**Background**

A supplier to builders of machine tools and handling robots needs a DC servo motor with tacho and encoder. Its customers bolt the motor to feed axes and robot joints and run it from a four-quadrant DC drive in the cabinet. Many motors end up deep in a machine, so wearing parts must be changed there.

**Goals**

- Ratings: 163 V, 10.2 A, 4.5 N m and 3000 rpm, held together continuously; 16 N m for moments of acceleration.
- Speed signal of 20 V DC per 1000 rpm; position signal of 2000 lines a turn from a 5 V supply.
- 500 N across the middle of the shaft end, with 10,000 h of bearing life at 3000 rpm.
- Motor brushes changed on the machine with a screwdriver, without opening a housing joint.
- Encoder changed on the machine without disturbing the speed signal.

**Constraints**

- Flange IEC 60072 FF115, but with 9 mm holes: spigot 95 j6, four holes on a 115 mm circle. Shaft end 19 k6 × 40 mm, 6 × 6 mm key, M6 centre thread.
- Room, without the customer's cables: 480 mm behind the flange face; from the shaft axis, 75 mm to each side and below, 120 mm above.
- Mass up to 22 kg, carried by the flange alone.
- IP54, in halls up to 40 °C with coolant mist and metal dust.
- Existing cables: one Pg16 entry for supply, one Pg7 for the speed signal, one spare Pg7, and a 17-pole MS3102 20-29 receptacle for position.
- 2,500 motors a year. The maker is an electric motor works. Winding and assembly are done by hand, and its stamping press gives 45 t.

**Design reasoning**

## What the ratings ask of one shaft

4.5 N m at 3000 rpm is 4.5 × 314 = 1,410 W out, from 163 × 10.2 = 1,660 W in. Up to 250 W must leave through a closed case.

The side load acts 20 mm in front of the flange face. With bearings centred 20 and 289 mm behind it, the front one carries 500 × 309 / 269 = 574 N, about 610 N with its share of the rotor. A 6004 (about 9.4 kN) lasts (9,400 / 610)³ = 3,660 million turns, or 20,300 h. The rear 6203 floats against a wave spring.

The shaft is weakest at the front circlip groove, 19 mm across. There 500 N × 34 mm gives 25 MPa in bending and 16 N m gives 12 MPa in torsion, before notch effect. With notch factors of 5 and 3 they combine to 140 MPa; C45 endures about 220.

## Poles, body and cooling

| Choice | Option | Result |
|---|---|---|
| Poles, same total flux | Two | 1.6 T in the yoke's 7 mm flats, 2.0 T in the sheet behind the slots: saturated |
| | Four | 0.8 and 1.0 T: works, but each coil end is about 15 mm longer and the brush arms stand 90° apart |
| | **Six** | 0.54 and 0.66 T; arms opposite each other |
| Body | Round, 110 mm | Tie rods lie outside, in chips and coolant, and reach about 63 mm radius with their nuts |
| | **Square, 110 mm** | Rods run inside the corners |
| Cooling | Fan on the shaft | 57 mm of length is left, but the encoder blocks the shaft |
| | **Closed, smooth case** | Simple to seal; less torque at speed |
| Tacho | Own bearings and coupling | Still fits the length, but coupling twist enters the speed loop |
| | **Rotor on the motor shaft** | Stiff, no extra bearings |

## Torque from ferrite

Each pole is two ferrite arcs, 34° wide and 80 mm long, bonded in a 96 mm bore. A pole face of 23 × 150 mm at 0.37 T gives 1.28 mWb. The 62 coils of six turns make 744 conductors in two paths: 744 × 3 × 1.28 mWb / 2π = 0.45 N m/A. So 10.2 A gives about 4.6 N m before friction, and 16 N m takes 36 A. With magnets at 70 °C ferrite, losing 0.2% per K, leaves 4.1 N m, and the peak takes 39 A.

At 3000 rpm the armature generates 143 V. With about 0.22 m per conductor, the winding has 0.65 Ω cold and takes 7 V; the brushes take about 2 V. The sum, 152 V, leaves 11 V in hand.

The armature is 76 mm across with 0.75 mm of air gap. Its 31 slots are skewed half a pitch. Two moulded cages space the magnets and leave 1 mm of end play for their scatter.

## Brushes that leave through the corners

With three pole pairs, arms 180° apart have opposite polarity. They sit in two opposite corners of the brush housing; the terminal box takes a third. Each arm holds two brushes of 8 × 6.3 mm, so 10.2 A over 1.01 cm² is 10 A/cm², and up to 39 at the peak. A slotted M20 × 1 cap with an O-ring closes each arm.

A dowel at the yoke's rear end fixes field and brushes to each other, so the motor needs no neutral adjustment.

## Carrying the length from one flange

Four M5 rods clamp yoke and brush housing to the front shield. Round registers of 133 mm, cut into the square corners, centre the joints. Taking 19 kg at mid-length, the front joint sees 186 N × 0.15 m = 28 N m. An upward side load adds 74 N × 0.23 m = 17 N m through the rear bearing. The sum, 45 N m, puts about 225 N in each upper rod.

The shield's neck is octagonal, which leaves room for the mounting bolts and the rod nuts.

## Two signals behind the rear bearing

The tacho armature sits on a keyed hub, held by a nut. Its brush ring turns 5° each way to find neutral. Its 7,056 conductors in two paths, with two pole pairs, need 0.085 mWb a pole: 7,056 × 0.085 mWb × 2 × 16.7 turns/s = 20 V at 1000 rpm.

The bought 58 mm encoder has its own bearings and a bellows coupling. It sits on the adapter's hood under three synchro clamps.

## Pieces and processes

| Pieces | Material | Process and what it asks |
|---|---|---|
| Front shield, brush housing, adapter, rear frame, rear housing, lid | Aluminium A380 | Die-cast, machined, painted; draft, 0.5 mm stock on most machined faces, slides for neck and terminal box |
| Yoke | Ductile iron | Sand-cast round a core, bored |
| Armature and tacho sheets | Electrical steel M400-50A | Stamped 0.5 mm, phosphated |
| Shaft | Steel C45 | Turned, ground on its seats |
| Tacho hub, core ring | 11SMnPb30 | Turned from bar |
| Brush holders, caps, terminal board | Bakelite | Moulded with draft; threads cut |
| Magnet cages, tacho insulators | PBT-GF30 | Moulded |
| Brush guides | Brass C360 | Turned, milled, broached |
| Contact discs, tacho boxes and clips | Brass C260 | Stamped and bent |
| End insulators, tacho brush ring; winding sleeves | Phenolic laminate | Laser-cut; sawn from tube |
| Bearing and nut plates; tacho yoke | Steel S235 | Laser-cut, tapped; turned from tube |
| Rating plate | Aluminium 5052-H32 | Laser-cut |
| Tie rods | 23MnB4 | Drawn rod, threaded |
| Gaskets; films | NBR, foam; PET | Die-cut |
| Springs | Stainless steel 304 | Coiled |

The armature sheet has about 1,560 mm of cut edge: 1,560 × 0.5 × 350 MPa = 273 kN, or 28 t.

Bearings, magnets, commutators, brushes, encoder, coupling and receptacle are bought.

## Sealing and leads

A lip seal guards the shaft. Housing gaskets are squeezed from 1.25 to 1.0 mm and the lid's foam from 1.5 to 1.0 mm, each against metal stops, so screws cannot crush them.

Two 1.5 mm² leads run from the brush guides through grommets to M4 studs in the terminal box; two thin tacho leads go to the other studs. The encoder's screened lead plugs into it, with a loop long enough to draw the rear housing back and undo the plug.

## Assembly and service

The bonded core, core ring and commutator are pressed on from the rear. The armature is wound by hand, given its bearings and fixed in the front shield. The magnetised stator is guided over it, then the brush housing closes the motor. Brushes, tacho, adapter, encoder, rear frame and rear housing follow.

A single housing over the encoder would be 90 mm long and have to travel 82 mm to clear it, which takes 505 mm behind the flange face. So a frame of 33 mm stands between adapter and rear housing, and four M5 × 50 screws hold both.

To change the encoder, take out these screws, draw off the rear housing, unplug the lead, draw off the frame, loosen the coupling through a 16 mm window and turn the clamps.

## Check against the brief

| Target | Verdict |
|---|---|
| 4.5 N m and 3000 rpm together, continuously | Missed: 4.5 N m at standstill and low speed (11 A when warm), about 3 N m at 3000 rpm, both estimates to be tested. Before release a guarded IP54 fan with its own motor and cable must be added in the 120 − 55 = 65 mm free above the yoke, to blow down over it. Its air flow and mounting have to be worked out, and its supply agreed with the buyer, whose cables include none for a fan; a heat run must show that it copes with (4.5 / 3)² = 2.25 times the copper loss |
| 163 V, 10.2 A | Voltage: 152 V needed cold, about 155 V with a hot winding, to be tested as the flux is estimated. Current missed: 4.1 N m with warm magnets; before release samarium-cobalt ones, which fade less, must be worked out |
| 16 N m peak | 36 A cold, which 163 V can drive up to about 2,900 rpm with a cold winding; commutation and magnets to be tested |
| 20 V per 1000 rpm | To be tested; magnets are trimmed to it |
| 2000 lines, 5 V | Met by the bought encoder's data |
| 500 N, 10,000 h | Met on load: 20,300 h at the front; grease life to be tested |
| Brush change | Met where a screwdriver reaches two opposite corners, one at the top and one at the bottom; inside the room 75√2 − 68 = 38 mm is left over each cap, so it must be an angled one |
| Encoder change | Met inside the 480 mm room: the rear housing clears the encoder's end at 415 mm within 415 + 56 = 471 mm, and the frame within 415 + 33 = 448 mm, at the cost of one more gasketed joint. The speed signal stays undisturbed |
| Flange, shaft end, cable entries, receptacle | Met in size: 95 mm spigot, 9 mm holes on 115 mm, 19 × 40 mm shaft end, 6 × 6 mm key, M6, one Pg16, two Pg7, MS3102 20-29; j6 and k6 must go on the drawings. The Pg16 centre is only 22.4 mm from the nearest Pg7, so the glands must be slim |
| Room | Met: 423 mm long; 64.5 mm to the side, 55.5 below, 109 above, or up to 120 with the fan |
| 22 kg | Estimated at 19 kg without the fan; to be weighed with it. The flange carries 22 kg and the side load: 216 × 0.21 + 500 × 0.02 = 55 N m, 300 N per upper M8 bolt, which holds over 10 kN |
| IP54, 40 °C | To be tested; the yoke's two end joints have no gasket and must get a bead of sealant |
| 45 t press, hand winding | Press met: 28 t. Winding to be tried: 24 wires, 1.25 mm over the enamel and counted as squares, fill 76% of a lined slot |
| 2,500 a year | Tooling not costed; that and the hours for ten motors a working day must be worked out |

The model does not yet have the fan and its thermal switch, the samarium-cobalt magnets or the sealant at the yoke's joints.

Weak spots still open:

- There is no thermal sensor, so the drive's I²t limit must protect the winding. That limit cannot notice a stopped fan, so with the fan comes a thermal switch in the brush housing that stops the drive; its lead leaves by the spare Pg7 entry, if the buyer gives it up, and joins the fan's cable. The heat run must also show that it opens in time when the fan stops.
- The phenolic insulation may limit winding temperature before the class F wire does; if the heat run shows it, class F glass-epoxy must replace it.
- Tacho brushes are reached only with encoder and adapter off; the adapter clears the shaft within 376 + 59 = 435 mm, so this too can be done on the machine.

design.py (build123d, millimetres) builds the pieces and their assembly, and ends with product, the parts list, where each made piece names the folder of its shop programs. Its other words: bodies: what moves as one, the first standing still; joins: how the copies of a body hold; joints: a tree, each at 0 in the pose drawn; cables: drawn only; order: each copy with the way it comes from, and how far; show: about six seconds of the product at work; stands: false if it is held, hung or bolted down; mounted: what a wall, door or bench holds; yearly: how many are made in a year; spec: the ratings, loads, sizes and flows of such a product; drives: what moves each axis. Part 1 of 3:

FILE: design.py
"""Permanent-magnet DC servo motor with tacho and encoder: 163 V, 10.2 A, 4.5 N m, 3000 rpm.

Pieces are built with z along the shaft, away from the drive end, y up and x toward the terminal box.
A name that ends in _AT is a station, measured from the flange face. Turned outlines are (diameter, z).
"""
import functools
import math

from build123d import *


AXIS_HEIGHT = 55.5
STOCK = 0.5  # on machined faces of the die castings
DRAFT, SKIN_DRAFT, BOSS_DRAFT = 1.0, 0.6, 3.0
PITCH = {2.5: 0.45, 3: 0.5, 4: 0.7, 5: 0.8, 6: 1.0}  # ISO 261, coarse
CLEAR = {2.5: 2.9, 3: 3.4, 4: 4.5, 5: 5.5}  # ISO 273, medium
DRILL_POINT = 140
CORNER_R, REAR_CORNER_R = 11, 10
REGISTER_D, REGISTER_PLAY, LUG_FROM = 133, 0.04, 40
GASKET_T, FOAM_T, GASKET_GAP = 1.25, 1.5, 1.0  # rubber and foam as cut, and squeezed
SPACER_D = 9  # washers in the rear gasket take the screws' force
DIAGONALS = (45, 135, 225, 315)

# Front shield; flange IEC 60072 FF115
FLANGE_W, FLANGE_T, FLANGE_CORNER_D, FLANGE_EDGE = 102, 9, 135, 1.5
SPIGOT_D, SPIGOT_H, MOUNT_CIRCLE, MOUNT_HOLE = 95, 3, 115, 9
RECESS = [(0, -4), (89, -4), (88, 4), (83, 4), (82, 5), (0, 5)]
FACE_HUB_R, FACE_RIB_W, FACE_RIB_Z, FACE_RIBS, FACE_BOSS_D = 22, 3.5, 1.5, 8, 15
NECK_END, NECK_FLAT, NECK_RIB_W = 52, (28, 40), 5
SHIELD_W, SHIELD_L, SHIELD_LUG = 108, 59, 5
SHIELD_ROOM, SHIELD_HUB_D = ((8.5, 90, 28), (60, 94, 36)), 51  # z, width and flat of the octagon
PLATE_SCREW_CIRCLE, PLATE_SCREW_HOLE, PLATE_SCREW_SINK, PLATE_SCREW_AT = 54, 5.3, 10, 7
SEALING_RING = (5.2, 8.9, 1)  # DIN 7603 A 5 x 9, under the screws' heads
SHAFT_HOLE_D = 24
SEAL, SEAL_AT = (20, 35, 7), 4  # bore, outside, width
FRONT_BEARING, FRONT_BEARING_AT = (20, 42, 12), 14  # 6004
SHIELD_SHOULDER_D = 38
PLATE_D, PLATE_BORE, PLATE_T, PLATE_RECESS = 68, 26, 5, (37, 1)  # the shaft centres the plate until its screws are in
PLATE_EAR, PLATE_FORK = (14, 44.5), (4.7, 39.5)  # width and radius; the fork runs down a rib, which lines up the screw holes
PLATE_RIB = (5.5, 40, 41.5)  # width, inner radius and height
PLATE_AT = FRONT_BEARING_AT + FRONT_BEARING[2]
HUB_END_AT = PLATE_AT - 0.2  # the plate grips even the narrowest bearing
SHIELD_BORE = [(FRONT_BEARING[1] + 1, HUB_END_AT), (FRONT_BEARING[1], HUB_END_AT - 0.5), (FRONT_BEARING[1], FRONT_BEARING_AT), (SHIELD_SHOULDER_D, FRONT_BEARING_AT),
               (SHIELD_SHOULDER_D, 12), (SEAL[1] + 1, 12), (SEAL[1], 11), (SEAL[1], SEAL_AT), (SHAFT_HOLE_D, SEAL_AT), (SHAFT_HOLE_D, 0)]

# Stator
YOKE_AT, YOKE_W, YOKE_L, YOKE_BORE = SHIELD_L, 110, 170, 96
RODS = [(43, 43), (-33, 48.5), (-43, -43), (33, -48.5)]  # two stand aside for the brush holders
ROD_D, ROD_AT, ROD_HOLE, ROD_SINK = 5, 44.5, 7.5, 7.5
ROD_THREADS, ROD_SOCKET = (14, 10), (2.5, 3)  # the rod is driven by its socket until the rear thread's run-out seats on the housing
ROD_L = YOKE_AT + YOKE_L + ROD_THREADS[1] - ROD_AT
POLES, POLE_ARC, MAGNET_L, AIR_GAP, GLUE = 6, 34, 80, 0.75, 0.05  # the wide gaps keep the commutating coils out of the field
CAGE_D, CAGE_WALL, CAGE_RING, CAGE_L = 95.8, 3, 4.4, 20  # a cage at each end spaces the magnets and leaves them end play
CAGE_PLAY = 0.3  # degrees between a finger and the flank of a magnet
CAGE_LUG = (6, 52, 3)  # width, outer radius and depth of the yoke's notch, in line with the brushes
YOKE_DOWEL, DOWEL_OUT = (-48.5, 33), 4  # clocks the field to the brushes and to the flange
RATING, RATING_AT, RATING_Y = (74, 37, 0.5), 184, -14
RATING_PITCH, RATING_STUD_D, RATING_STUD_DEPTH = (67, 30), 2, 4.2

# Brush housing with terminal box
HOUSING_AT, HOUSING_W, HOUSING_L, HOUSING_LUG, HOUSING_WALL = YOKE_AT + YOKE_L, 111, 69, 6, 5
BRUSH_ANGLES, BRUSH_Z = (135, 315), 40
CAP_RECESS_D = 27
WEB_RS, CORNER_WALL_RS, HOLDER_SEAT_R = (45, 49.5), (65.4, 69, 65.4), 49  # webs across the corners, and the holder's shoulder on them
BOX_FACE, BOX_FLOOR, BOX_LOW = 60, 42, -27
LID, LID_Y, LID_SCREWS = (81, 68, 3.5), 14, [(32, 26), (-32, -26)]
PG16, PG7 = (22.5, 1.411, 21.25, 27, 31.5), (12.5, 1.27, 11.4, 15, 18)  # DIN 40430: thread, pitch, tap drill, plug head, seat for a gland
ENTRIES = [(PG16, 29.5, 32), (PG7, 47, 18), (PG7, 47, 46.5)]  # x and z
ENTRY_SEAT_Y, ENTRY_DEPTH = 54.6, 8
ADAPTER_SCREWS = [(18, 46), (-18, 46), (-18, -46), (18, -46)]
ADAPTER_DOWEL, DOWEL_D, DOWEL_L = (0, 46), 4, 12
REAR_BEARING, REAR_BEARING_Z, WAVE_GAP = (17, 40, 12), 54, 2  # 6203
REAR_BEARING_AT = HOUSING_AT + REAR_BEARING_Z
REAR_SEAT_END = REAR_BEARING_Z + REAR_BEARING[2] + WAVE_GAP
STEP_D, STEP_H, TACHO_PAD_BORE = 84, 3, 52  # two turned steps centre the adapter and the tacho's yoke
STEP_Z, TACHO_PAD_Z = HOUSING_L + STEP_H, HOUSING_L + 2 * STEP_H
REAR_SEAT_D = REAR_BEARING[1] + 0.02  # G6: the outer ring slides under its spring
HOUSING_BORE = [(REAR_BEARING[1] + 1, REAR_BEARING_Z), (REAR_SEAT_D, REAR_BEARING_Z + 0.5), (REAR_SEAT_D, REAR_SEAT_END),
                (28, REAR_SEAT_END), (28, STEP_Z + 1)]
BOARD, BOARD_Y, BOARD_Z, BOARD_SCREWS = (30, 42, 5), 3.5, 27, [(9.5, 0), (-9.5, 0)]
STUDS, STUD_POCKET = [(9, 13), (-9, 13), (9, -13), (-9, -13)], 3  # armature A1 and A2, tacho plus and minus
FILM_T = 0.5  # insulation under the board and in the lid
LID_PEG, LID_PEG_D, LID_PEG_H = (-16, 27), 4, 7.5  # on a turned lid it meets a rib before the screws reach
LEAD_Z, LEAD_YS, EARTH_Y, TACHO_LEAD_HOLE, GROMMET_HOLE = 57.5, (0, -10.5), 11, (44, 30), 7

# Adapter and rear housing
ADAPTER_AT, ADAPTER_L, ADAPTER_PLATE_T, ADAPTER_WALL = HOUSING_AT + HOUSING_L + GASKET_GAP, 33, 6, 4.5
REAR_W, REAR_TOP, ADAPTER_RIB = 110, 94.5, (41.5, 52.5, 7)  # the rib's inner and outer x, and its height
ADAPTER_BLEND = 2.5
ADAPTER_PADS, ADAPTER_LUG_W = (99, 24), 4.5  # within this rounded square, bosses and lugs reach through the gasket to the housing
HOOD_D, HOOD_END, WINDOW_D = 89, 77, 16
ENCODER_D, ENCODER_L, ENCODER_PILOT, ENCODER_FLANGE, ENCODER_SHAFT = 58, 42, (50, 3), 3, (6, 10)  # synchro flange
ENCODER_AT, ENCODER_TURN = ADAPTER_AT + HOOD_END - ENCODER_PILOT[1], 50
CLAMP_CIRCLE, CLAMP_FOOT, CLAMP_LIP = 65, (6.8, 2.9), (9, 2.4)  # synchro clamps, diameter and height
HOOD_ROOF = HOOD_END - 6
FRAME_AT, FRAME_L = ADAPTER_AT + ADAPTER_L + GASKET_GAP, 33  # frame and rear housing each clear the encoder within 480 behind the flange
REAR_AT, REAR_L, REAR_WALL = FRAME_AT + FRAME_L + GASKET_GAP, 56, 4.5
NOTCH_X, NOTCH_YS = 38.5, (-39, 78.5)
REAR_SCREWS = [(46.5, 86), (-46.5, 86), (-46.5, -46.5), (46.5, -46.5)]
EAR, LOW_EAR_EDGE = 5.5, 2.5
ROOF_FALL, BEAD_X = 3, 30  # the top falls away between a bead along each edge
FLUTE_D, FLUTE_DEPTH, FLUTE_ZS = 12, 1.5, (12, 37)  # in the upper ledges
RECEPTACLE_X, RECEPTACLE_Z, RECEPTACLE_HOLE = -12, 27, 32.2
RECEPTACLE_D, RECEPTACLE_FLANGE, RECEPTACLE_PITCH, RECEPTACLE_H = 31.75, 38, 29.4, 15  # MS3102, shell size 20

# Armature; shaft end IEC 60072 19 x 40 with DIN 6885 key and DIN 332 centre hole
END_D, END_L, KEY, KEYWAY_DEPTH, KEY_ANGLE = 19, 40, (6, 32), 3.5, 50
END_THREAD, END_THREAD_L, END_SINK = 6, 16, 9.6
CORE_D, CORE_BORE, CORE_AT, CORE_L, LAMINATION_T = 76, 25, 69, 150, 0.5
LAMINATIONS = round(CORE_L / LAMINATION_T)
SLOTS, SLOT = 31, (19, 36.8, 2.1, 1.8)  # radius of root and of shoulder, tooth width, opening
SKEW = 180 / SLOTS
INSULATOR_T, COLLAR_D, SLEEVE = 1.5, 30.8, (31, 35)
STACK_FROM, STACK_TO = CORE_AT - INSULATOR_T, CORE_AT + CORE_L + INSULATOR_T
END_TURN_D, BAND_T, BAND_W, BAND_OFF = 68, 0.8, 10, 7
COMMUTATOR_AT, COMMUTATOR = 248, dict(d=56, riser=62, hub=42, bore=24, length=32, riser_l=5, bars=2 * SLOTS)
CORE_RING_L = COMMUTATOR_AT - STACK_TO  # the commutator is pressed home against it
TIGHT = 0.03  # press fits, on the diameter
CORE_KNURL_AT, CORE_KNURL_L = CORE_AT + 5, CORE_BORE  # at the collar's end: only the first sheets of the bonded stack are driven onto it
FRONT_CLIP, REAR_CLIP = (19, 1.2), (16.2, 1.0)  # DIN 471: groove and thickness

# Brush gear
BRUSH, BRUSH_PLAY, BRUSH_SPRING = (8, 6.3, 16), 0.1, (5.8, 0.4)  # IEC 60136: along the shaft, round it, long
GUIDE_D, GUIDE_W, GUIDE_R, GUIDE_L = 21, 10, 30, 25
HOLDER_HEAD_D, HOLDER_R, HOLDER_TOP_R = 25, 34, 66
HOLDER_NOSE, NOSE_PLAY, NOSE_SLOT_R = (24, 17, 6.5), 0.2, 42  # the oblong nose clocks the holder in the web and shields the guide
CAP_THREAD, CAP_D, CAP_TOP_R, CAP_RING = (20, 1), 20.5, 68, (18, 1.5)
DISC_D, DISC_T, DISC_EAR = 18.6, 0.8, (6, 6.5)  # width and length of the ears that straddle the guide
DISC_R = GUIDE_R + GUIDE_L
BRUSH_SPRING_R = COMMUTATOR["d"] / 2 + BRUSH[2]
CAP_R, CAP_SINK = 63.6, (20.8, 4.6)  # the underside of the head, and the holder's mouth, in which the O-ring seals; the cap seats on the contact disc

# Tacho
TACHO_HUB_AT, TACHO_HUB_L, TACHO_HUB_D, TACHO_HUB_BORE, TACHO_COLLAR = 302, 36, 18, 12, (22, 2)
TACHO_CORE_D, TACHO_CORE_L, TACHO_SLOTS, TACHO_SLOT = 44, 10, 21, (13, 20.8, 1.8, 1.2)
TACHO_INSULATOR_T, TACHO_SLEEVE = 1, (21.5, 6)  # the end insulators' sleeves also stop core and commutator
TACHO_CORE_AT = TACHO_HUB_AT + TACHO_COLLAR[1] + TACHO_SLEEVE[1]
TACHO_KEY, TACHO_KEY_AT, TACHO_KEYWAYS = (3, 12), 314, (1.8, 1.4)  # DIN 6885, with its depths in shaft and hub
TACHO_LAMINATIONS = round(TACHO_CORE_L / LAMINATION_T)
TACHO_COMMUTATOR_AT = TACHO_CORE_AT + TACHO_CORE_L + TACHO_SLEEVE[1]
TACHO_COMMUTATOR = dict(d=28, riser=31, hub=22, bore=TACHO_HUB_D, length=11, riser_l=2, bars=TACHO_SLOTS)
TACHO_YOKE, TACHO_YOKE_AT = (58, 72, 27), HOUSING_AT + STEP_Z
TACHO_MAGNET_L, TACHO_POLE_ARC, TACHO_GAP = 12, 64, 0.5
TACHO_SCREW_R, TACHO_RING_SET = 32.5, 5  # the brush ring turns so many degrees each way, to be set on neutral
TACHO_SCREWS = [(0, TACHO_SCREW_R), (0, -TACHO_SCREW_R)]
TACHO_RING, TACHO_RING_AT = (34, 74, 2), TACHO_YOKE_AT + TACHO_YOKE[2]
TACHO_BRUSH, TACHO_SPRING = (5, 4, 8), (3.4, 0.25)
BRUSH_BOX_T, BRUSH_BOX_IN, BRUSH_BOX_W, BRUSH_BOX_RS = 0.4, (4.2, 5.2), 20, (16, 30)
BOX_RIVETS, RIVET_D, RIVET_HOLE = [(19.2, -6.2), (24, -6.2)], 2, 2.1
CLIP_SCREW, CLIP_NUT = (22, 6.5), (4.2, 0.9, 6.3, 1.5)  # one screw frees the clip behind each brush; shank and body of its press nut
TACHO_NUT, STUB_D, STUB_AT, SHAFT_END_AT = (10, 1), 8, 346, 357
COUPLING_AT, COUPLING_D, COUPLING_L, COUPLING_SCREWS = 348, 20, 24, (3.5, 20.5)
STUB_FLAT, STUB_CENTRE = 0.5, 3.5
WINDOW_Z = COUPLING_AT + COUPLING_SCREWS[0] - ADAPTER_AT
TACHO_NUT_AT = TACHO_HUB_AT + TACHO_HUB_L

# Each step of the shaft: diameter, and the station where it ends
SHAFT_STEPS = [(END_D, 0), (FRONT_BEARING[0] + 0.01, PLATE_AT), (25, PLATE_AT + PLATE_T + 1), (COLLAR_D, STACK_FROM), (CORE_BORE + TIGHT, COMMUTATOR_AT),
               (COMMUTATOR["bore"] + TIGHT, REAR_BEARING_AT), (REAR_BEARING[0] + 0.01, TACHO_HUB_AT), (TACHO_HUB_BORE - 0.03, TACHO_NUT_AT - 5),
               (TACHO_NUT[0], STUB_AT), (STUB_D - 0.02, SHAFT_END_AT)]
CLIP_GROOVES = [(FRONT_CLIP[0], FRONT_BEARING_AT - 1.3, 1.3), (REAR_CLIP[0], REAR_BEARING_AT + REAR_BEARING[2], 1.1)]  # diameter, station, width


# ---------------------------------------------------------------- sketches and features that several pieces share

def polar(r, angle):
    return r * math.cos(math.radians(angle)), r * math.sin(math.radians(angle))


def slope(length, angle):
    return length * math.tan(math.radians(angle))


def level(z):
    return Plane.XY.offset(z)


def radial(angle, r, z):
    """A plane that looks outward at radius r; its x runs along the shaft."""
    return Plane((*polar(r, angle), z), x_dir=(0, 0, 1), z_dir=(*polar(1, angle), 0))


def side(x, y=0, z=0):
    """A plane on the terminal box's side; its x is up and its y runs along the shaft."""
    return Plane((x, y, z), x_dir=(0, 1, 0), z_dir=(1, 0, 0))


def top(x, y, z, lean=0):
    """A plane on the motor's top, falling toward the rear by lean."""
    return Plane((x, y, z), x_dir=(1, 0, 0), z_dir=(0, *polar(1, lean)))


def half_section(outline):
    with BuildSketch(Plane.XZ) as section:
        Polygon(*[(d / 2, z) for d, z in outline], align=None)
    return section.sketch


def turned(outline, mode=Mode.ADD):
    revolve(half_section(outline), Axis.Z, mode=mode)


def ring(bore, outside, z0, z1, mode=Mode.ADD):
    turned([(bore, z0), (outside, z0), (outside, z1), (bore, z1)], mode)


def bored(outline):
    turned([(0, outline[0][1]), *outline, (0, outline[-1][1])], Mode.SUBTRACT)


def drafted(sketch, height, angle=DRAFT, edge=0):
    """The sketch drawn out by height and narrowing by the draft angle, with its far edges rounded."""
    solids = []
    for face in sketch.faces():
        way = Vector(*map(abs, face.normal_at())) * math.copysign(1, height)
        with BuildPart() as prism:
            extrude(face, abs(height), dir=way)
            draft([f for f in prism.faces() if abs(f.normal_at().dot(way)) < 0.1], Plane(face.center(), z_dir=way), angle)
            if edge:
                fillet(prism.faces().sort_by(Axis((0, 0, 0), way))[-1].edges(), edge)
        solids.append(prism.part.solid())
    return solids


def discs(plane, places, d):
    with BuildSketch(plane) as sketch:
        with Locations(*places):
            Circle(d / 2)
    return sketch.sketch


def cored(plane, places, d, depth, angle=DRAFT):
    """Tapered holes that pins of the die leave."""
    add(drafted(discs(plane, places, d), depth, angle), mode=Mode.SUBTRACT)


def drill_depth(thread, depth):
    return depth + 2 * PITCH[thread]


def blind_hole(d, depth, thread=0):
    """The room of a drilled hole below z = 0; a tapped one has its major diameter down to depth."""
    end = drill_depth(thread, depth) if thread else depth
    upper = [(thread, 1), (thread, -depth), (d, -depth)] if thread else [(d, 1)]
    with BuildPart() as hole:
        turned([(0, 1), *upper, (d, -end), (0, -end - slope(d / 2, 90 - DRILL_POINT / 2))])
    return hole.part


def drilled(plane, places, d, depth, thread=0):
    hole = blind_hole(d, depth, thread)
    add([plane * Pos(*place) * hole for place in places], mode=Mode.SUBTRACT)


def tapped(plane, places, thread, depth):
    drilled(plane, places, thread - PITCH[thread], depth, thread)


def sunk(plane, places, d):
    """Lead-in chamfers, d across at the plane."""
    with BuildPart() as cone:
        turned([(0, 0), (d, 0), (0, -d / 2)])
    add([plane * Pos(*place) * cone.part for place in places], mode=Mode.SUBTRACT)


def below(z):
    """A plane that looks toward the drive end; its y is down."""
    return Plane((0, 0, z), x_dir=(1, 0, 0), z_dir=(0, 0, -1))


def from_below(places):
    return [(x, -y) for x, y in places]


def hexagon(z, flats):
    with BuildSketch(level(z)) as sketch:
        RegularPolygon(flats / 2, 6, major_radius=False)
    return sketch.sketch


def octagon(z, width, flat, corner=0):
    with BuildSketch(level(z)) as sketch:
        Rectangle(width, width)
        chamfer(sketch.vertices(), (width - flat) / 2)
        if corner:
            fillet(sketch.vertices(), corner)
    return sketch.sketch


def corner_lugs(z, width):
    """The four corners of a shield that reach over the yoke's register, as cast."""
    with BuildSketch(level(z)) as sketch:
        RectangleRounded(width, width, CORNER_R)
        Circle(REGISTER_D / 2 - STOCK, mode=Mode.SUBTRACT)
        Rectangle(2 * LUG_FROM, 2 * width, mode=Mode.SUBTRACT)
        Rectangle(2 * width, 2 * LUG_FROM, mode=Mode.SUBTRACT)
    return sketch.sketch


def spanning(x0, x1, y0, y1, corner=0, mode=Mode.ADD):
    with Locations(((x0 + x1) / 2, (y0 + y1) / 2)):
        if corner:
            RectangleRounded(abs(x1 - x0), abs(y1 - y0), corner, mode=mode)
        else:
            Rectangle(abs(x1 - x0), abs(y1 - y0), mode=mode)


# ---------------------------------------------------------------- housings

FLANGE_STOCK, SEAT_STOCK = 0.25, 0.7
SEAT_R, SEAT_CUT_W = 50.5, 6  # the nuts' seats are milled from this radius outward
DOWEL_HOLE, DOWEL_SINK, YOKE_DOWEL_DEPTH = DOWEL_D + 0.1, DOWEL_D + 1, DOWEL_L - DOWEL_OUT + 1


@functools.cache
def front_shield_casting():
    with BuildPart() as recess:
        turned(RECESS)
        floor = RECESS[-1][1]
        with BuildSketch(level(floor)) as spider:
            RegularPolygon(FACE_HUB_R, FACE_RIBS, rotation=180 / FACE_RIBS)
            with PolarLocations(SPIGOT_D / 4, FACE_RIBS, 180 / FACE_RIBS):
                Rectangle(SPIGOT_D / 2, FACE_RIB_W)
            with PolarLocations(PLATE_SCREW_CIRCLE / 2, 4):
                Circle(FACE_BOSS_D / 2)
            with PolarLocations(FACE_HUB_R, 4):
                Rectangle(6, 9)
        add(drafted(spider.sketch, FACE_RIB_Z - floor, 2 * BOSS_DRAFT), mode=Mode.SUBTRACT)
    with BuildPart() as room:
        loft([octagon(*row, corner=5) for row in SHIELD_ROOM])
        floor = SHIELD_ROOM[0][0]
        with BuildSketch(level(floor)) as hub:
            Circle(SHIELD_HUB_D / 2)
            with PolarLocations(PLATE_SCREW_CIRCLE / 2, 4):
                Circle(6.5)
            fillet([v for v in hub.vertices() if math.hypot(v.X, v.Y) < SHIELD_HUB_D / 2 + 0.1], 2)
        add(drafted(hub.sketch, PLATE_AT + STOCK - floor, 2 * DRAFT), mode=Mode.SUBTRACT)
        with BuildSketch(level(floor)) as webs:
            with PolarLocations(38, 4, 45):
                Rectangle(30, 3)
        add(drafted(webs.sketch, 14, 2 * DRAFT), mode=Mode.SUBTRACT)
        with BuildSketch(level(floor)) as rib:
            spanning(-PLATE_RIB[0] / 2, PLATE_RIB[0] / 2, -PLATE_RIB[1], -SHIELD_W / 2)
        add(drafted(rib.sketch, PLATE_RIB[2], 2 * DRAFT, 1), mode=Mode.SUBTRACT)
    with BuildPart() as casting:
        with BuildSketch(level(-FLANGE_STOCK)):
            Rectangle(FLANGE_W, FLANGE_W)
            Circle(FLANGE_CORNER_D / 2, mode=Mode.INTERSECT)
        extrude(amount=FLANGE_T + 1)
        with BuildSketch(level(NECK_END - 2 * SEAT_STOCK)):
            RectangleRounded(SHIELD_W, SHIELD_W, CORNER_R)
        extrude(amount=SHIELD_L + STOCK - NECK_END + 2 * SEAT_STOCK)
        turned([(0, FLANGE_T), (90, FLANGE_T), (150, FLANGE_T - 0.4), (150, NECK_END - 0.3),
                (90, NECK_END - SEAT_STOCK), (0, NECK_END - SEAT_STOCK)], Mode.SUBTRACT)  # draft for the four slides
        corners = [e for e in casting.edges().filter_by(GeomType.CIRCLE) if abs(e.radius - FLANGE_CORNER_D / 2) < 0.01 and e.center().Z > FLANGE_T / 2]
        fillet(corners, FLANGE_EDGE)
        loft([octagon(FLANGE_T - 0.5, FLANGE_W, NECK_FLAT[0]), octagon(NECK_END, FLANGE_W, NECK_FLAT[1])])
        for plane in (Plane.XZ, Plane.YZ):
            with BuildSketch(plane):
                Polygon((-FLANGE_W / 2, FLANGE_T + 2), (FLANGE_W / 2, FLANGE_T + 2), (SHIELD_W / 2, NECK_END), (-SHIELD_W / 2, NECK_END), align=None)
            extrude(amount=NECK_RIB_W / 2, both=True)
        turned([(0, 0), (SPIGOT_D + 3 * STOCK, 0), (SPIGOT_D + 2 * STOCK, -SPIGOT_H - STOCK), (0, -SPIGOT_H - STOCK)])
        add(drafted(corner_lugs(SHIELD_L + STOCK, SHIELD_W), SHIELD_LUG - 2 * STOCK, 2 * DRAFT))
        add([recess.part, room.part], mode=Mode.SUBTRACT)
        cored(Plane.XY, PLATE_SCREWS, PLATE_SCREW_SINK - STOCK, PLATE_SCREW_AT - STOCK, BOSS_DRAFT)
        cored(level(PLATE_AT + STOCK), PLATE_SCREWS, PLATE_SCREW_HOLE - STOCK, PLATE_SCREW_AT - PLATE_AT - 2 * STOCK)
        bored([(FRONT_BEARING[1] - 0.6, PLATE_AT + 1), (FRONT_BEARING[1] - 1.6, FRONT_BEARING_AT + STOCK),
               (SHIELD_SHOULDER_D - 1, FRONT_BEARING_AT + STOCK), (SHIELD_SHOULDER_D - 1.2, 12 + STOCK),
               (SEAL[1] - 0.8, 12 + STOCK), (SEAL[1] - 1.6, SEAL_AT + STOCK), (SHAFT_HOLE_D - 1, SEAL_AT + STOCK), (SHAFT_HOLE_D - 1.5, 0)])
    return casting.part


def make_front_shield():
    with BuildPart() as shield:
        add(front_shield_casting())
        turned([(0, -6), (150, -6), (150, 0), (SPIGOT_D, 0), (SPIGOT_D, 0.5 - SPIGOT_H), (SPIGOT_D - 1, -SPIGOT_H), (0, -SPIGOT_H)], Mode.SUBTRACT)
        tip = SHIELD_L + SHIELD_LUG - STOCK
        bored([(REGISTER_D + 2, tip + 0.5), (REGISTER_D, tip - 0.5), (REGISTER_D, SHIELD_L)])
        bored([(PLATE_D + 2, PLATE_AT + 1), (PLATE_D + 2, HUB_END_AT), *SHIELD_BORE])
        with BuildSketch(level(NECK_END)):
            with PolarLocations(SEAT_R + 15, 4, DIAGONALS[0]):
                Rectangle(30, 90)
        extrude(amount=-SEAT_CUT_W, mode=Mode.SUBTRACT)
        extrude(discs(Plane.XY, MOUNT_HOLES, MOUNT_HOLE), FLANGE_T, mode=Mode.SUBTRACT)
        extrude(discs(Plane.XY, PLATE_SCREWS, PLATE_SCREW_HOLE), PLATE_AT, mode=Mode.SUBTRACT)
        extrude(discs(Plane.XY, PLATE_SCREWS, PLATE_SCREW_SINK), PLATE_SCREW_AT, mode=Mode.SUBTRACT)
        extrude(discs(level(NECK_END), RODS, CLEAR[ROD_D]), SHIELD_L - NECK_END, mode=Mode.SUBTRACT)
        sunk(level(SHIELD_L), RODS, ROD_SINK)
        drilled(level(SHIELD_L), [YOKE_DOWEL], DOWEL_HOLE, DOWEL_OUT + 0.5)
        sunk(level(SHIELD_L), [YOKE_DOWEL], DOWEL_SINK)
    return shield.part


PLATE_SCREWS = [polar(PLATE_SCREW_CIRCLE / 2, 90 * k) for k in range(4)]
MOUNT_HOLES = [polar(MOUNT_CIRCLE / 2, angle) for angle in DIAGONALS]
RATING_STUDS = [(sy * RATING_PITCH[1] / 2, sz * RATING_PITCH[0] / 2) for sy, sz in ((1, 1), (1, -1), (-1, -1), (-1, 1))]
RATING_SEAT = side(YOKE_W / 2, RATING_Y, RATING_AT - YOKE_AT)


def make_yoke():
    register = REGISTER_D - REGISTER_PLAY
    with BuildPart() as yoke:
        with BuildSketch():
            RectangleRounded(YOKE_W, YOKE_W, CORNER_R)
            with Locations(*RODS):
                Circle(ROD_HOLE / 2, mode=Mode.SUBTRACT)
        extrude(amount=YOKE_L)
        bored([(YOKE_BORE + 1, 0), (YOKE_BORE, 0.5), (YOKE_BORE, YOKE_L - 0.5), (YOKE_BORE + 1, YOKE_L)])
        for end, depth, way in ((0, SHIELD_LUG, 1), (YOKE_L, HOUSING_LUG, -1)):
            turned([(register - 1, end), (150, end), (150, end + way * depth), (register, end + way * depth), (register, end + way * 0.5)], Mode.SUBTRACT)
        for plane, places in ((below(0), from_below), (level(YOKE_L), list)):
            sunk(plane, places(RODS), ROD_HOLE + 1)
            drilled(plane, places([YOKE_DOWEL]), DOWEL_D - 0.02, YOKE_DOWEL_DEPTH)
            sunk(plane, places([YOKE_DOWEL]), DOWEL_SINK)
        width, reach, depth = CAGE_LUG
        for z in (0, YOKE_L - depth):
            with BuildSketch(level(z)):
                with PolarLocations(reach - width, 1, BRUSH_ANGLES[0]):
                    SlotOverall(2 * width, width)
            extrude(amount=depth, mode=Mode.SUBTRACT)
        drilled(RATING_SEAT, RATING_STUDS, RATING_STUD_D, RATING_STUD_DEPTH)
    return yoke.part


BOX_POCKET = [(BOX_FACE + 2, BOX_LOW + 4.5), (BOX_FLOOR + 2.6, BOX_LOW + 5), (BOX_FLOOR, -19.4), (BOX_FLOOR, 17), (17, 42), (17, 49.5), (BOX_FACE + 2, 50.5)]
LID_SEAT = side(BOX_FACE, LID_Y, HOUSING_L / 2)
BOARD_SEAT = side(BOX_FLOOR, BOARD_Y, BOARD_Z)
ROD_TAP, ADAPTER_TAP, TACHO_TAP, LID_TAP, REAR_TAP, DOWEL_DEPTH = 11, 13, 8, 7.5, 12, 7
BOX_ROD_TAP = 8.5  # the boss in the terminal box is lower


def lid_bosses(plane):
    """The two corners of the terminal box that take the lid's screws."""
    with BuildSketch(plane) as sketch:
        for y, z in LID_SCREWS:
            with Locations((y + math.copysign(5.5, y), z + math.copysign(5.5, z))):
                RectangleRounded(22, 22, 5)
    return sketch.sketch


def lid_pins():
    """The slide cores the blind holes of the lid's screws."""
    return drafted(discs(LID_SEAT.offset(2), LID_SCREWS, 3.3), -LID_TAP - 3)


@functools.cache
def terminal_pocket():
    """The inside of the terminal box, which a slide forms."""
    with BuildPart() as pocket:
        with BuildSketch(side(BOX_FACE + 2)) as mouth:
            spanning(BOX_LOW - 5, HOUSING_W, 4.5, HOUSING_L - 4.5)
        add(drafted(mouth.sketch, -50))
        with BuildSketch() as section:
            Polygon(*BOX_POCKET[::-1], align=None)
            fillet([v for v in section.vertices() if v.X < BOX_FACE], 1.5)
        extrude(section.sketch, HOUSING_L, dir=(0, 0, 1), mode=Mode.INTERSECT)
        add(drafted(lid_bosses(LID_SEAT.offset(3)), -50, -SKIN_DRAFT), mode=Mode.SUBTRACT)
        with BuildSketch(side(RODS[0][0] + 5.5)) as rod_boss:
            spanning(RODS[0][1] - 5.5, HOUSING_W, -5, BOX_ROD_TAP, 2)
        add(drafted(rod_boss.sketch, -40, -SKIN_DRAFT), mode=Mode.SUBTRACT)
        x, y = ADAPTER_SCREWS[0]
        with BuildSketch(side(x + 4)) as screw_boss:  # closes the end of the adapter screw's hole
            spanning(y - 4.5, HOUSING_W, HOUSING_L - ADAPTER_TAP - 4.5, HOUSING_L - 8, 2)
        add(drafted(screw_boss.sketch, -10, -SKIN_DRAFT), mode=Mode.SUBTRACT)
        with BuildSketch(LID_SEAT.offset(3)) as key_rib:
            spanning(-LID_PEG[0] - 1.5, -LID_PEG[0] + 1.5, -LID_PEG[1] + 2, -HOUSING_L, 1.2)
        add(drafted(key_rib.sketch, -45, -SKIN_DRAFT), mode=Mode.SUBTRACT)
    return pocket.part


@functools.cache
def brush_chamber():
    """The room round the commutator."""
    width, floor = HOUSING_W - 2 * HOUSING_WALL + 1, HOUSING_L - HOUSING_WALL + STOCK
    wall_x = BOX_FLOOR - HOUSING_WALL + 0.5
    with BuildPart() as chamber:
        with BuildSketch(level(-STOCK)) as mouth:
            add(octagon(0, width, 2 * math.sqrt(2) * WEB_RS[0] - width))
            Polygon((wall_x, 15.5), (wall_x, -70), (70, -70), (70, 70), (12.5, 70), (12.5, 40.5), align=None, mode=Mode.SUBTRACT)
            fillet(mouth.vertices(), 2)
        add(drafted(mouth.sketch, floor + STOCK, SKIN_DRAFT, 0.8))
        turned([(0, floor), (STEP_D - 12, floor), (STEP_D - 15, floor + STEP_H), (0, floor + STEP_H)])
        with BuildSketch(level(floor)) as bosses:
            for x, y in ADAPTER_SCREWS[1:]:
                with Locations((x + math.copysign(5, x), y + math.copysign(5, y))):
                    RectangleRounded(19.5, 19.5, 4.5)
        add(drafted(bosses.sketch, -13, 2 * DRAFT), mode=Mode.SUBTRACT)
        with BuildSketch(level(floor + STEP_H)) as ribs:
            Rectangle(7.3, HOUSING_W)
            spanning(-HOUSING_W / 2, 0, -2.2, 2.2)
        add(drafted(ribs.sketch, -8 - STEP_H, BOSS_DRAFT), mode=Mode.SUBTRACT)
        turned([(0, floor + STEP_H), (49.3, floor + STEP_H), (48, REAR_BEARING_Z - STOCK), (0, REAR_BEARING_Z - STOCK)], Mode.SUBTRACT)
    return chamber.part


@functools.cache
def rear_cores():
    """What the die's rear half cores out: three corners, the back of a lid boss and the screw holes."""
    back = level(HOUSING_L + STOCK)
    tip = math.sqrt(2) * (HOUSING_W / 2 - HOUSING_WALL + 0.5)
    with BuildPart() as cores:
        with BuildSketch(back) as corners:
            for angle, wall in zip(DIAGONALS[1:], CORNER_WALL_RS):
                Polygon(*[(r, way * (tip - r)) for r, way in ((WEB_RS[1], -1), (wall, -1), (wall, 1), (WEB_RS[1], 1))], align=None, rotation=angle)
            spanning(0, BOX_FACE, BOX_LOW + 1, 0, mode=Mode.SUBTRACT)
            fillet(corners.vertices(), 2.5)
        add(drafted(corners.sketch, 3.5 - HOUSING_L, SKIN_DRAFT, 0.8))
        with BuildSketch(level(3)) as rod_bosses:
            for place, toward_wall in zip(RODS[1:], (90, 45, 270)):
                with Locations(Pos(*place) * Rot(0, 0, toward_wall)):
                    SlotCenterPoint((7, 0), (0, 0), 9)
        add(drafted(rod_bosses.sketch, ROD_TAP - 3, 2 * DRAFT), mode=Mode.SUBTRACT)
        with BuildSketch(level(3)) as dowel_boss, Locations(YOKE_DOWEL):
            SlotCenterPoint((-7, 0), (0, 0), 8)
        add(drafted(dowel_boss.sketch, DOWEL_OUT, 2 * DRAFT), mode=Mode.SUBTRACT)
        with BuildSketch(back) as behind_boss:
            spanning(24, 49, 43, 50, 2.5)
        add(drafted(behind_boss.sketch, -11.8, DRAFT, 0.8))
        add(drafted(discs(back, ADAPTER_SCREWS, 3.8), 2 - ADAPTER_TAP))
        add(drafted(discs(back, [ADAPTER_DOWEL], 3.2), -DOWEL_DEPTH))
    return cores.part


@functools.cache
def brush_housing_casting():
    back = HOUSING_L + STOCK
    with BuildPart() as casting:
        with BuildSketch(level(-STOCK)) as outline:
            RectangleRounded(HOUSING_W, HOUSING_W, CORNER_R)
            spanning(0, BOX_FACE + 1.1, BOX_LOW - 0.5, HOUSING_W / 2)
        add(drafted(outline.sketch, back + STOCK, SKIN_DRAFT))
        add(drafted(corner_lugs(-STOCK, HOUSING_W), 2 * STOCK - HOUSING_LUG, 2 * DRAFT))
        turned([(0, back), (STEP_D + 3 * STOCK, back), (STEP_D + 2 * STOCK, STEP_Z + STOCK), (TACHO_YOKE[0] + 3 * STOCK, STEP_Z + STOCK),
                (TACHO_YOKE[0] + 2 * STOCK, TACHO_PAD_Z + STOCK), (TACHO_PAD_BORE, TACHO_PAD_Z + STOCK), (TACHO_PAD_BORE - 1, STEP_Z), (0, STEP_Z)])
        add([brush_chamber(), terminal_pocket(), *lid_pins(), *rear_cores().solids()], mode=Mode.SUBTRACT)
        cored(level(-STOCK), RODS, 3.7, ROD_TAP - 2)
        for box, depth in (((41, 49, -23.5, -15.5), 11.8), ((17, 36, 41.5, 50), 5)):  # behind a lid boss and a rod boss
            with BuildSketch(level(-STOCK)) as behind_boss:
                spanning(*box, 2.5)
            add(drafted(behind_boss.sketch, depth, DRAFT, 0.8), mode=Mode.SUBTRACT)
        cored(level(-STOCK), [(50, -21.5)], 6, 5, BOSS_DRAFT)
        bored([(REAR_BEARING[1] - 0.6, REAR_BEARING_Z - 1), (REAR_BEARING[1] - 1.6, REAR_SEAT_END - STOCK), (27, REAR_SEAT_END - STOCK), (26.4, STEP_Z)])
    return casting.part


HOUSING_STEPS = [point for d, z in ((TACHO_YOKE[0] - REGISTER_PLAY, TACHO_PAD_Z), (STEP_D - REGISTER_PLAY, STEP_Z)) for point in ((d - 1, z), (d, z - 0.5), (d, z - STEP_H))]
NOSE_SLOT = (HOLDER_NOSE[0] + NOSE_PLAY, HOLDER_NOSE[1] + NOSE_PLAY, HOLDER_NOSE[2])


def make_brush_housing():
    with BuildPart() as housing:
        add(brush_housing_casting())
        tip = STOCK - HOUSING_LUG
        bored([(REGISTER_D + 2, tip - 0.5), (REGISTER_D, tip + 0.5), (REGISTER_D, 0)])
        bored([(53, REAR_BEARING_Z - 1), (53, REAR_BEARING_Z), *HOUSING_BORE])
        turned([(0, TACHO_PAD_Z), *HOUSING_STEPS, (180, HOUSING_L), (180, TACHO_PAD_Z + 2), (0, TACHO_PAD_Z + 2)], Mode.SUBTRACT)
        with BuildSketch(LID_SEAT):
            Rectangle(100, 100)
        extrude(amount=3, mode=Mode.SUBTRACT)
        for angle in BRUSH_ANGLES:
            seat = radial(angle, HOLDER_SEAT_R, BRUSH_Z)
            extrude(discs(radial(angle, HOLDER_TOP_R, BRUSH_Z), [(0, 0)], CAP_RECESS_D), 10, mode=Mode.SUBTRACT)
            extrude(discs(seat, [(0, 0)], HOLDER_HEAD_D), 25, mode=Mode.SUBTRACT)
            with BuildSketch(seat):
                RectangleRounded(*NOSE_SLOT)
            extrude(amount=NOSE_SLOT_R - HOLDER_SEAT_R, mode=Mode.SUBTRACT)
        for (thread, *_, gland_seat), x, z in ENTRIES:
            extrude(discs(top(x, ENTRY_SEAT_Y, z), [(0, 0)], gland_seat), 2, mode=Mode.SUBTRACT)
            extrude(discs(top(x, ENTRY_SEAT_Y, z), [(0, 0)], thread), -ENTRY_DEPTH, mode=Mode.SUBTRACT)
        tapped(below(0), from_below(RODS), ROD_D, ROD_TAP + 2)
        drilled(below(0), from_below([YOKE_DOWEL]), DOWEL_HOLE, DOWEL_OUT + 0.5)
        sunk(below(0), from_below([YOKE_DOWEL]), DOWEL_SINK)
        tapped(level(HOUSING_L), ADAPTER_SCREWS, 5, ADAPTER_TAP)
        tapped(level(STEP_Z), TACHO_SCREWS, 3, TACHO_TAP)
        drilled(level(HOUSING_L), [ADAPTER_DOWEL], DOWEL_D - 0.02, DOWEL_DEPTH)
        extrude(discs(level(HOUSING_L), [TACHO_LEAD_HOLE], GROMMET_HOLE), -7, mode=Mode.SUBTRACT)
        tapped(LID_SEAT, LID_SCREWS, 4, LID_TAP)
        for plane, places, d in ((BOARD_SEAT, BOARD_SCREWS, 3), (side(BOX_FLOOR), [(EARTH_Y, LEAD_Z)], 4), (side(BOX_FLOOR), [(y, LEAD_Z) for y in LEAD_YS], GROMMET_HOLE)):
            extrude(discs(plane, places, d), -7, mode=Mode.SUBTRACT)
    return housing.part


def rear_outline(z):
    with BuildSketch(level(z)) as sketch:
        spanning(-REAR_W / 2, REAR_W / 2, -REAR_W / 2, REAR_TOP, REAR_CORNER_R)
    return sketch.sketch


def adapter_room(z):
    """The opening between brush housing and adapter, round the bosses and the four lugs of the register."""
    inner = REAR_W - 2 * ADAPTER_WALL - 1
    with BuildSketch(level(z)) as sketch:
        RectangleRounded(inner, inner, REAR_CORNER_R - ADAPTER_WALL)
        for places, width in ((ADAPTER_SCREWS, 10), ([ADAPTER_DOWEL], 6.5)):
            with Locations(*[(x, y + math.copysign(5, y)) for x, y in places]):
                SlotCenterToCenter(10, width, 90, mode=Mode.SUBTRACT)
        with PolarLocations(STEP_D / 2 - 0.4 + 10, 4):
            RectangleRounded(20, ADAPTER_LUG_W, 1, mode=Mode.SUBTRACT)
        with Locations(*[(x + math.copysign(5, x), y - 5) for x, y in REAR_SCREWS[2:]]):
            RectangleRounded(20, 20, 5, mode=Mode.SUBTRACT)
        fillet([v for v in sketch.vertices() if max(abs(v.X), abs(v.Y)) > inner / 2 - 0.01 and min(abs(v.X), v.Y) < 40], 1.5)
    return sketch.sketch


def adapter_cores():
    """What the die's rear half cores out: the screw holes and the backs of the ribs and of a dowel's boss."""
    back = level(ADAPTER_L + STOCK)
    with BuildPart() as cores:
        with BuildSketch(back) as hollows:
            for x, _ in REAR_SCREWS[:2]:
                spanning(x - 3, x + 3, 53.5, 79, 2.5)
        add(drafted(hollows.sketch, -9, BOSS_DRAFT, 1))
        add(drafted(discs(back, [(0, 51)], 6), -3, BOSS_DRAFT, 1))
        add(drafted(discs(back, REAR_SCREWS, 3.7), -REAR_TAP))
        add(drafted(discs(back, ADAPTER_SCREWS, CLEAR[5] - STOCK), 1 - ADAPTER_L / 2))
    return cores.part


def blend(plane, corner, toward, length):
    """Fills an inside corner with a radius; toward gives the signs of the open quarter."""
    (u, v), (du, dv), r = corner, toward, ADAPTER_BLEND
    with BuildSketch(plane) as section:
        spanning(u - du, u + du * r, v - dv, v + dv * r)
        with Locations((u + du * (r - 0.05), v + dv * (r - 0.05))):
            Circle(r, mode=Mode.SUBTRACT)
    extrude(section.sketch, length)


@functools.cache
def adapter_casting():
    front, back, wall = -GASKET_GAP - STOCK, ADAPTER_L + STOCK, ADAPTER_L - ADAPTER_PLATE_T
    inside, hole = HOOD_D - 8, ENCODER_PILOT[0] - 2 * STOCK
    with BuildPart() as casting:
        with BuildSketch(level(back)) as square:
            RectangleRounded(REAR_W, REAR_W, REAR_CORNER_R)
        add(drafted(square.sketch, front - back, SKIN_DRAFT))
        add(drafted(rear_outline(back), wall - back, SKIN_DRAFT))
        with BuildSketch(level(wall)) as ribs:
            for way in (1, -1):
                spanning(way * ADAPTER_RIB[0], way * ADAPTER_RIB[1], 42, REAR_TOP - 0.6, 5)
        add(drafted(ribs.sketch, -ADAPTER_RIB[2], BOSS_DRAFT, 1))
        deck = REAR_W / 2 - slope(back - wall, SKIN_DRAFT)
        blend(Plane.YZ.offset(-ADAPTER_RIB[0] - 1), (deck, wall), (1, -1), 2 * ADAPTER_RIB[0] + 2)  # at the foot of the upright
        for way in (1, -1):  # along the root of each rib, and at its foot
            blend(Plane.XZ.offset(1 - deck), (way * ADAPTER_RIB[0], wall), (-way, -1), deck - REAR_TOP + 5)
            blend(Plane.YZ.offset(way * (ADAPTER_RIB[0] + 1.5)), (deck - 0.1, wall - ADAPTER_RIB[2]), (1, -1), way * 4)
        turned([(0, back), (HOOD_D, back), (HOOD_D - 2, HOOD_END - 3), (HOOD_D - 9, HOOD_END + STOCK), (0, HOOD_END + STOCK)])
        add(drafted(adapter_room(front), wall - front), mode=Mode.SUBTRACT)
        bored([(inside + 0.4, wall - 1), (inside - 2, HOOD_ROOF - 2), (inside - 6, HOOD_ROOF), (hole + 0.6, HOOD_ROOF), (hole + 0.1, HOOD_END + STOCK)])
        cored(level(front), ADAPTER_SCREWS + REAR_SCREWS[2:], CLEAR[5] - STOCK, ADAPTER_L / 2 + GASKET_GAP)
        add(adapter_cores().solids(), mode=Mode.SUBTRACT)
    return casting.part


CLAMP_ANGLES = [ENCODER_TURN + 60 + 120 * k for k in range(3)]
CLAMP_SCREWS = [polar(CLAMP_CIRCLE / 2, angle) for angle in CLAMP_ANGLES]
HOOD_FOOT_D, ADAPTER_REGISTER_L = HOOD_D + 1, STEP_H + 0.5


def make_adapter():
    pilot, pads = ENCODER_PILOT[0], -GASKET_GAP
    with BuildPart() as adapter:
        add(adapter_casting())
        ring(0, 250, pads - 1, pads, Mode.SUBTRACT)
        with BuildSketch() as rebate:
            Rectangle(2 * REAR_W, 2 * REAR_W)
            RectangleRounded(ADAPTER_PADS[0], *ADAPTER_PADS, mode=Mode.SUBTRACT)
        extrude(rebate.sketch, pads, mode=Mode.SUBTRACT)
        bored([(STEP_D + 0.8, pads), (STEP_D, pads + 0.4), (STEP_D, pads + ADAPTER_REGISTER_L)])
        ring(HOOD_FOOT_D, 250, ADAPTER_L, ADAPTER_L + 1, Mode.SUBTRACT)
        bored([(HOOD_D, HOOD_END + 1), (HOOD_D, HOOD_END), (pilot + 0.8, HOOD_END), (pilot, HOOD_END - 0.4), (pilot, HOOD_ROOF - 1)])
        extrude(discs(level(HOOD_ROOF - 1), CLAMP_SCREWS, 3), 8, mode=Mode.SUBTRACT)
        extrude(discs(level(pads), ADAPTER_SCREWS, CLEAR[5]), ADAPTER_L - pads, mode=Mode.SUBTRACT)
        extrude(discs(Plane.XY, REAR_SCREWS[:2], 5), ADAPTER_L, mode=Mode.SUBTRACT)
        tapped(level(ADAPTER_L), REAR_SCREWS[2:], 5, REAR_TAP)
        drilled(below(pads), from_below([ADAPTER_DOWEL]), DOWEL_D + 0.03, DOWEL_DEPTH)
        extrude(discs(radial(KEY_ANGLE, HOOD_D / 2, WINDOW_Z), [(0, 0)], WINDOW_D), -10, mode=Mode.SUBTRACT)
    return adapter.part


def notched_outline(z, wall=0):
    """The rear housing's section, with its corners drawn in for the screws."""
    with BuildSketch(level(z)) as sketch:
        spanning(wall - REAR_W / 2, REAR_W / 2 - wall, NOTCH_YS[0] + wall, NOTCH_YS[1] - wall)
        spanning(wall - NOTCH_X, NOTCH_X - wall, wall - REAR_W / 2, REAR_TOP - wall)
        hollow = lambda v: abs(v.X) < NOTCH_X - wall + 0.1 and NOTCH_YS[0] + wall - 0.1 < v.Y < NOTCH_YS[1] - wall + 0.1
        fillet([v for v in sketch.vertices() if not hollow(v)], 2.2 if wall else 4.5)  # inside, the falling roof cuts these corners off before the rear wall
        fillet([v for v in sketch.vertices() if hollow(v)], 6 + wall)
    return sketch.sketch


def rear_frame_casting():
    with BuildPart() as casting:
        add(drafted(rear_outline(-STOCK), FRAME_L + 2 * STOCK, SKIN_DRAFT))
        with BuildSketch(level(-STOCK)) as room:  # leaves a boss round each screw
            spanning(REAR_WALL - REAR_W / 2, REAR_W / 2 - REAR_WALL, REAR_WALL - REAR_W / 2, REAR_TOP - REAR_WALL)
            with Locations(*[(x + math.copysign(5, x), y + math.copysign(5, y)) for x, y in REAR_SCREWS]):
                Rectangle(24, 24, mode=Mode.SUBTRACT)
            fillet(room.vertices(), 3.5)
        add(drafted(room.sketch, FRAME_L + 2, SKIN_DRAFT), mode=Mode.SUBTRACT)
        cored(level(-STOCK), REAR_SCREWS, CLEAR[5] - STOCK, FRAME_L / 2)
        cored(level(FRAME_L + STOCK), REAR_SCREWS, CLEAR[5] - STOCK, -FRAME_L / 2)
    return casting.part


def make_rear_frame():
    with BuildPart() as frame:
        add(rear_frame_casting())
        ring(0, 250, -1, 0, Mode.SUBTRACT)
        ring(0, 250, FRAME_L, FRAME_L + 1, Mode.SUBTRACT)
        extrude(discs(Plane.XY, REAR_SCREWS, CLEAR[5]), FRAME_L, mode=Mode.SUBTRACT)
    return frame.part


ROOF_Y = REAR_TOP - slope(EAR + STOCK, DRAFT)
ROOF = top(0, ROOF_Y, EAR, ROOF_FALL)


@functools.cache
def rear_housing_casting():
    with BuildPart() as room:
        add(drafted(notched_outline(-STOCK, REAR_WALL), REAR_L + STOCK - REAR_WALL))
        split(bisect_by=ROOF.offset(-REAR_WALL), keep=Keep.BOTTOM)
        fillet(room.faces().sort_by(Axis.Z)[-1].edges(), 0.8)
    with BuildPart() as casting:
        add(drafted(notched_outline(-STOCK), REAR_L + STOCK))
        with BuildSketch(ROOF) as between_beads:
            spanning(-BEAD_X, BEAD_X, 5, -REAR_L)
        extrude(between_beads.sketch, 3, taper=-45, mode=Mode.SUBTRACT)
        fillet(casting.faces().sort_by(Axis.Z)[-1].edges(), 2)
        for edge, y0, y1 in ((0, 0, REAR_W), (LOW_EAR_EDGE, -REAR_W, 0)):
            with BuildPart():
                add(drafted(rear_outline(-STOCK), EAR + STOCK, DRAFT, edge))
                with BuildSketch(level(-1)):
                    spanning(-REAR_W, REAR_W, y0, y1)
                extrude(amount=REAR_L, mode=Mode.INTERSECT)
        add(room.part, mode=Mode.SUBTRACT)
        cored(level(-STOCK), REAR_SCREWS, CLEAR[5] - STOCK, EAR - 2)
    return casting.part


RECEPTACLE_SEAT = top(RECEPTACLE_X, ROOF_Y - slope(RECEPTACLE_Z - EAR, ROOF_FALL), RECEPTACLE_Z, ROOF_FALL)

RECEPTACLE_SCREWS = [polar(RECEPTACLE_PITCH / math.sqrt(2), a) for a in DIAGONALS]
FLUTES = [[(x, NOTCH_YS[1] - slope(z + STOCK, DRAFT) - FLUTE_DEPTH + FLUTE_D / 2, z) for z in FLUTE_ZS] for x, _ in REAR_SCREWS[:2]]  # centres of the round ends


def make_rear_housing():
    with BuildPart() as housing:
        add(rear_housing_casting())
        ring(0, 250, -1, 0, Mode.SUBTRACT)
        extrude(discs(Plane.XY, REAR_SCREWS, CLEAR[5]), EAR + 1, mode=Mode.SUBTRACT)
        for start, end in FLUTES:
            run = Vector(end) - Vector(start)
            with BuildSketch(Plane(start, x_dir=run, z_dir=(1, 0, 0))) as section:
                SlotCenterPoint((run.length / 2, 0), (0, 0), FLUTE_D)
                spanning(-FLUTE_D, run.length + FLUTE_D, 0, -FLUTE_D, mode=Mode.SUBTRACT)
            revolve(section.sketch, Axis(start, run), mode=Mode.SUBTRACT)
        extrude(discs(RECEPTACLE_SEAT, [(0, 0)], RECEPTACLE_HOLE), REAR_WALL + 1, both=True, mode=Mode.SUBTRACT)
        extrude(discs(RECEPTACLE_SEAT, RECEPTACLE_SCREWS, CLEAR[3]), REAR_WALL + 1, both=True, mode=Mode.SUBTRACT)
    return housing.part


LID_SINK = 9.4
LID_PAD_D, LID_EARTH, LID_EARTH_D, LID_EARTH_H, LID_EARTH_TAP = 7, (21, 9.5), 8.5, 5.5, 5.8  # pads that stop on the box, and the earth boss
LID_EARTH_SEAT = Plane((*LID_EARTH, -LID_EARTH_H), x_dir=(0, -1, 0), z_dir=(0, 0, -1))


def terminal_lid_casting():
    with BuildPart() as casting:
        with BuildSketch() as outline:
            RectangleRounded(LID[0], LID[1], 3)
        add(drafted(outline.sketch, LID[2], BOSS_DRAFT, 1))
        add(drafted(discs(Plane.XY, LID_SCREWS, LID_PAD_D), -GASKET_GAP, BOSS_DRAFT))
        add(drafted(discs(Plane.XY, [LID_EARTH], LID_EARTH_D), -LID_EARTH_H, 2 * DRAFT))
        add(drafted(discs(Plane.XY, [LID_PEG], LID_PEG_D), -LID_PEG_H, BOSS_DRAFT, 0.8))
    return casting.part


def make_terminal_lid():
    with BuildPart() as lid:
        add(terminal_lid_casting())
        with Locations(level(LID[2])), Locations(*LID_SCREWS):
            CounterSinkHole(CLEAR[4] / 2, LID_SINK / 2, counter_sink_angle=90)
        tapped(LID_EARTH_SEAT, [(0, 0)], 4, LID_EARTH_TAP)
    return lid.part


def make_rating_plate():
    with BuildPart() as plate:
        with BuildSketch():
            RectangleRounded(RATING[1], RATING[0], 1.5)
            with Locations(*RATING_STUDS):
                Circle(RATING_STUD_D / 2 + 0.15, mode=Mode.SUBTRACT)
        extrude(amount=RATING[2])
    return plate.part


# ---------------------------------------------------------------- gaskets

def make_adapter_gasket():
    with BuildPart() as gasket:
        with BuildSketch():
            RectangleRounded(REAR_W - 1.5, REAR_W - 1.5, CORNER_R - 0.5)
            RectangleRounded(ADAPTER_PADS[0] + 0.4, ADAPTER_PADS[0] + 0.4, ADAPTER_PADS[1], mode=Mode.SUBTRACT)
        extrude(amount=GASKET_T)
    return gasket.part


def make_rear_gasket():
    with BuildPart() as gasket:
        with BuildSketch():
            spanning(0.25 - REAR_W / 2, REAR_W / 2 - 0.25, 0.25 - REAR_W / 2, REAR_TOP - 0.25, REAR_CORNER_R)
            add(notched_outline(0, REAR_WALL), mode=Mode.SUBTRACT)
            add(discs(Plane.XY, REAR_SCREWS, SPACER_D - 0.2), mode=Mode.SUBTRACT)  # they grip the spacer washers
        extrude(amount=GASKET_T)
    return gasket.part


def make_lid_gasket():
    with BuildSketch() as window:
        RectangleRounded(LID[0] - 9, LID[1] - 9, 2)
        add(lid_bosses(Plane.XY), mode=Mode.SUBTRACT)
    with BuildPart() as gasket:
        with BuildSketch():
            RectangleRounded(LID[0] - 0.5, LID[1] - 0.5, 3)
            add(window.sketch, mode=Mode.SUBTRACT)
            add(discs(Plane.XY, LID_SCREWS, LID_PAD_D + 0.1), mode=Mode.SUBTRACT)
        extrude(amount=FOAM_T)
    return gasket.part


# ---------------------------------------------------------------- stator and bearings

ROD_PILOT = (ROD_SOCKET[0], ROD_SOCKET[1] + 1)


def make_tie_rod():
    with BuildPart() as rod:
        Cylinder(ROD_D / 2, ROD_L, align=(Align.CENTER, Align.CENTER, Align.MIN))
        chamfer(rod.edges().filter_by(GeomType.CIRCLE), 0.5)
        drilled(below(0), [(0, 0)], *ROD_PILOT)
        extrude(hexagon(0, ROD_SOCKET[0]), ROD_SOCKET[1], mode=Mode.SUBTRACT)
    return rod.part


def bearing_plate_outline():
    with BuildSketch() as outline:
        Circle(PLATE_D / 2)
        spanning(-PLATE_EAR[0] / 2, PLATE_EAR[0] / 2, -PLATE_BORE, -PLATE_EAR[1])
        spanning(-PLATE_FORK[0] / 2, PLATE_FORK[0] / 2, -PLATE_FORK[1], -PLATE_D, mode=Mode.SUBTRACT)
        fillet([v for v in outline.vertices() if v.Y < -PLATE_BORE], 1)
        Circle(PLATE_BORE / 2, mode=Mode.SUBTRACT)
    return outline.sketch


def make_bearing_plate():
    with BuildPart() as plate:
        extrude(bearing_plate_outline(), PLATE_T)
        ring(0, PLATE_RECESS[0], 0, PLATE_RECESS[1], Mode.SUBTRACT)
        extrude(discs(Plane.XY, PLATE_SCREWS, 5), PLATE_T, mode=Mode.SUBTRACT)
        sunk(below(0), PLATE_SCREWS, 6)
    return plate.part


def make_magnet_cage():
    """A ring with a finger in each gap between the poles; its lug lies along x, as does the middle of one pole."""
    width, reach, depth = CAGE_LUG
    taper, half, lead = 2 * slope(CAGE_L, SKIN_DRAFT), POLE_ARC / 2 + CAGE_PLAY, 2
    with BuildPart() as cage:
        turned([(CAGE_D - 2 * CAGE_WALL, 0), (CAGE_D, 0), (CAGE_D - taper, CAGE_L), (CAGE_D - 2 * CAGE_WALL + taper, CAGE_L)])
        with BuildSketch(level(CAGE_RING)) as windows:
            with PolarLocations(0, POLES):
                Polygon(*[polar(r, way * half) for r, way in ((40, -1), (55, -1), (55, 1), (40, 1))], align=None)
        add(drafted(windows.sketch, CAGE_L, -SKIN_DRAFT), mode=Mode.SUBTRACT)
        add([Pos(0, 0, CAGE_L - CAGE_RING - lead) * window for window in drafted(windows.sketch, lead, -30)], mode=Mode.SUBTRACT)
        with BuildSketch() as lug:
            spanning(CAGE_D / 2 - 2, reach - 2, 0.1 - width / 2, width / 2 - 0.1, 1)
        extrude(lug.sketch, depth - 0.1)
    return cage.part


def magnet_arc(bore, outside, length, arc):
    with BuildPart() as magnet:
        with BuildSketch() as section:
            Circle(outside / 2 - GLUE)
            Circle(bore / 2, mode=Mode.SUBTRACT)
            Polygon((0, 0), polar(outside, -arc / 2), polar(outside, arc / 2), align=None, mode=Mode.INTERSECT)
            chamfer(section.vertices().filter_by(lambda v: abs(v.Y) > 1), 0.6)
        extrude(amount=length)
    return magnet.part


def make_magnet():
    return magnet_arc(CORE_D + 2 * AIR_GAP, YOKE_BORE, MAGNET_L, POLE_ARC)


def raceway(land, width, play=0):
    """Where the row of balls stands in the inner ring's groove."""
    half = width / 8 + play
    return [(land, width / 2 - half), (land - 1.6, (width - half) / 2), (land - 1.6, (width + half) / 2), (land, width / 2 + half)]


def inner_ring(bore, outside, width):
    land = bore + 0.32 * (outside - bore)
    with BuildPart() as race:
        turned([(bore + 1.2, 0), (land, 0), *raceway(land, width, 0.03), (land, width), (bore + 1.2, width), (bore, width - 0.6), (bore, 0.6)])
    return race.part
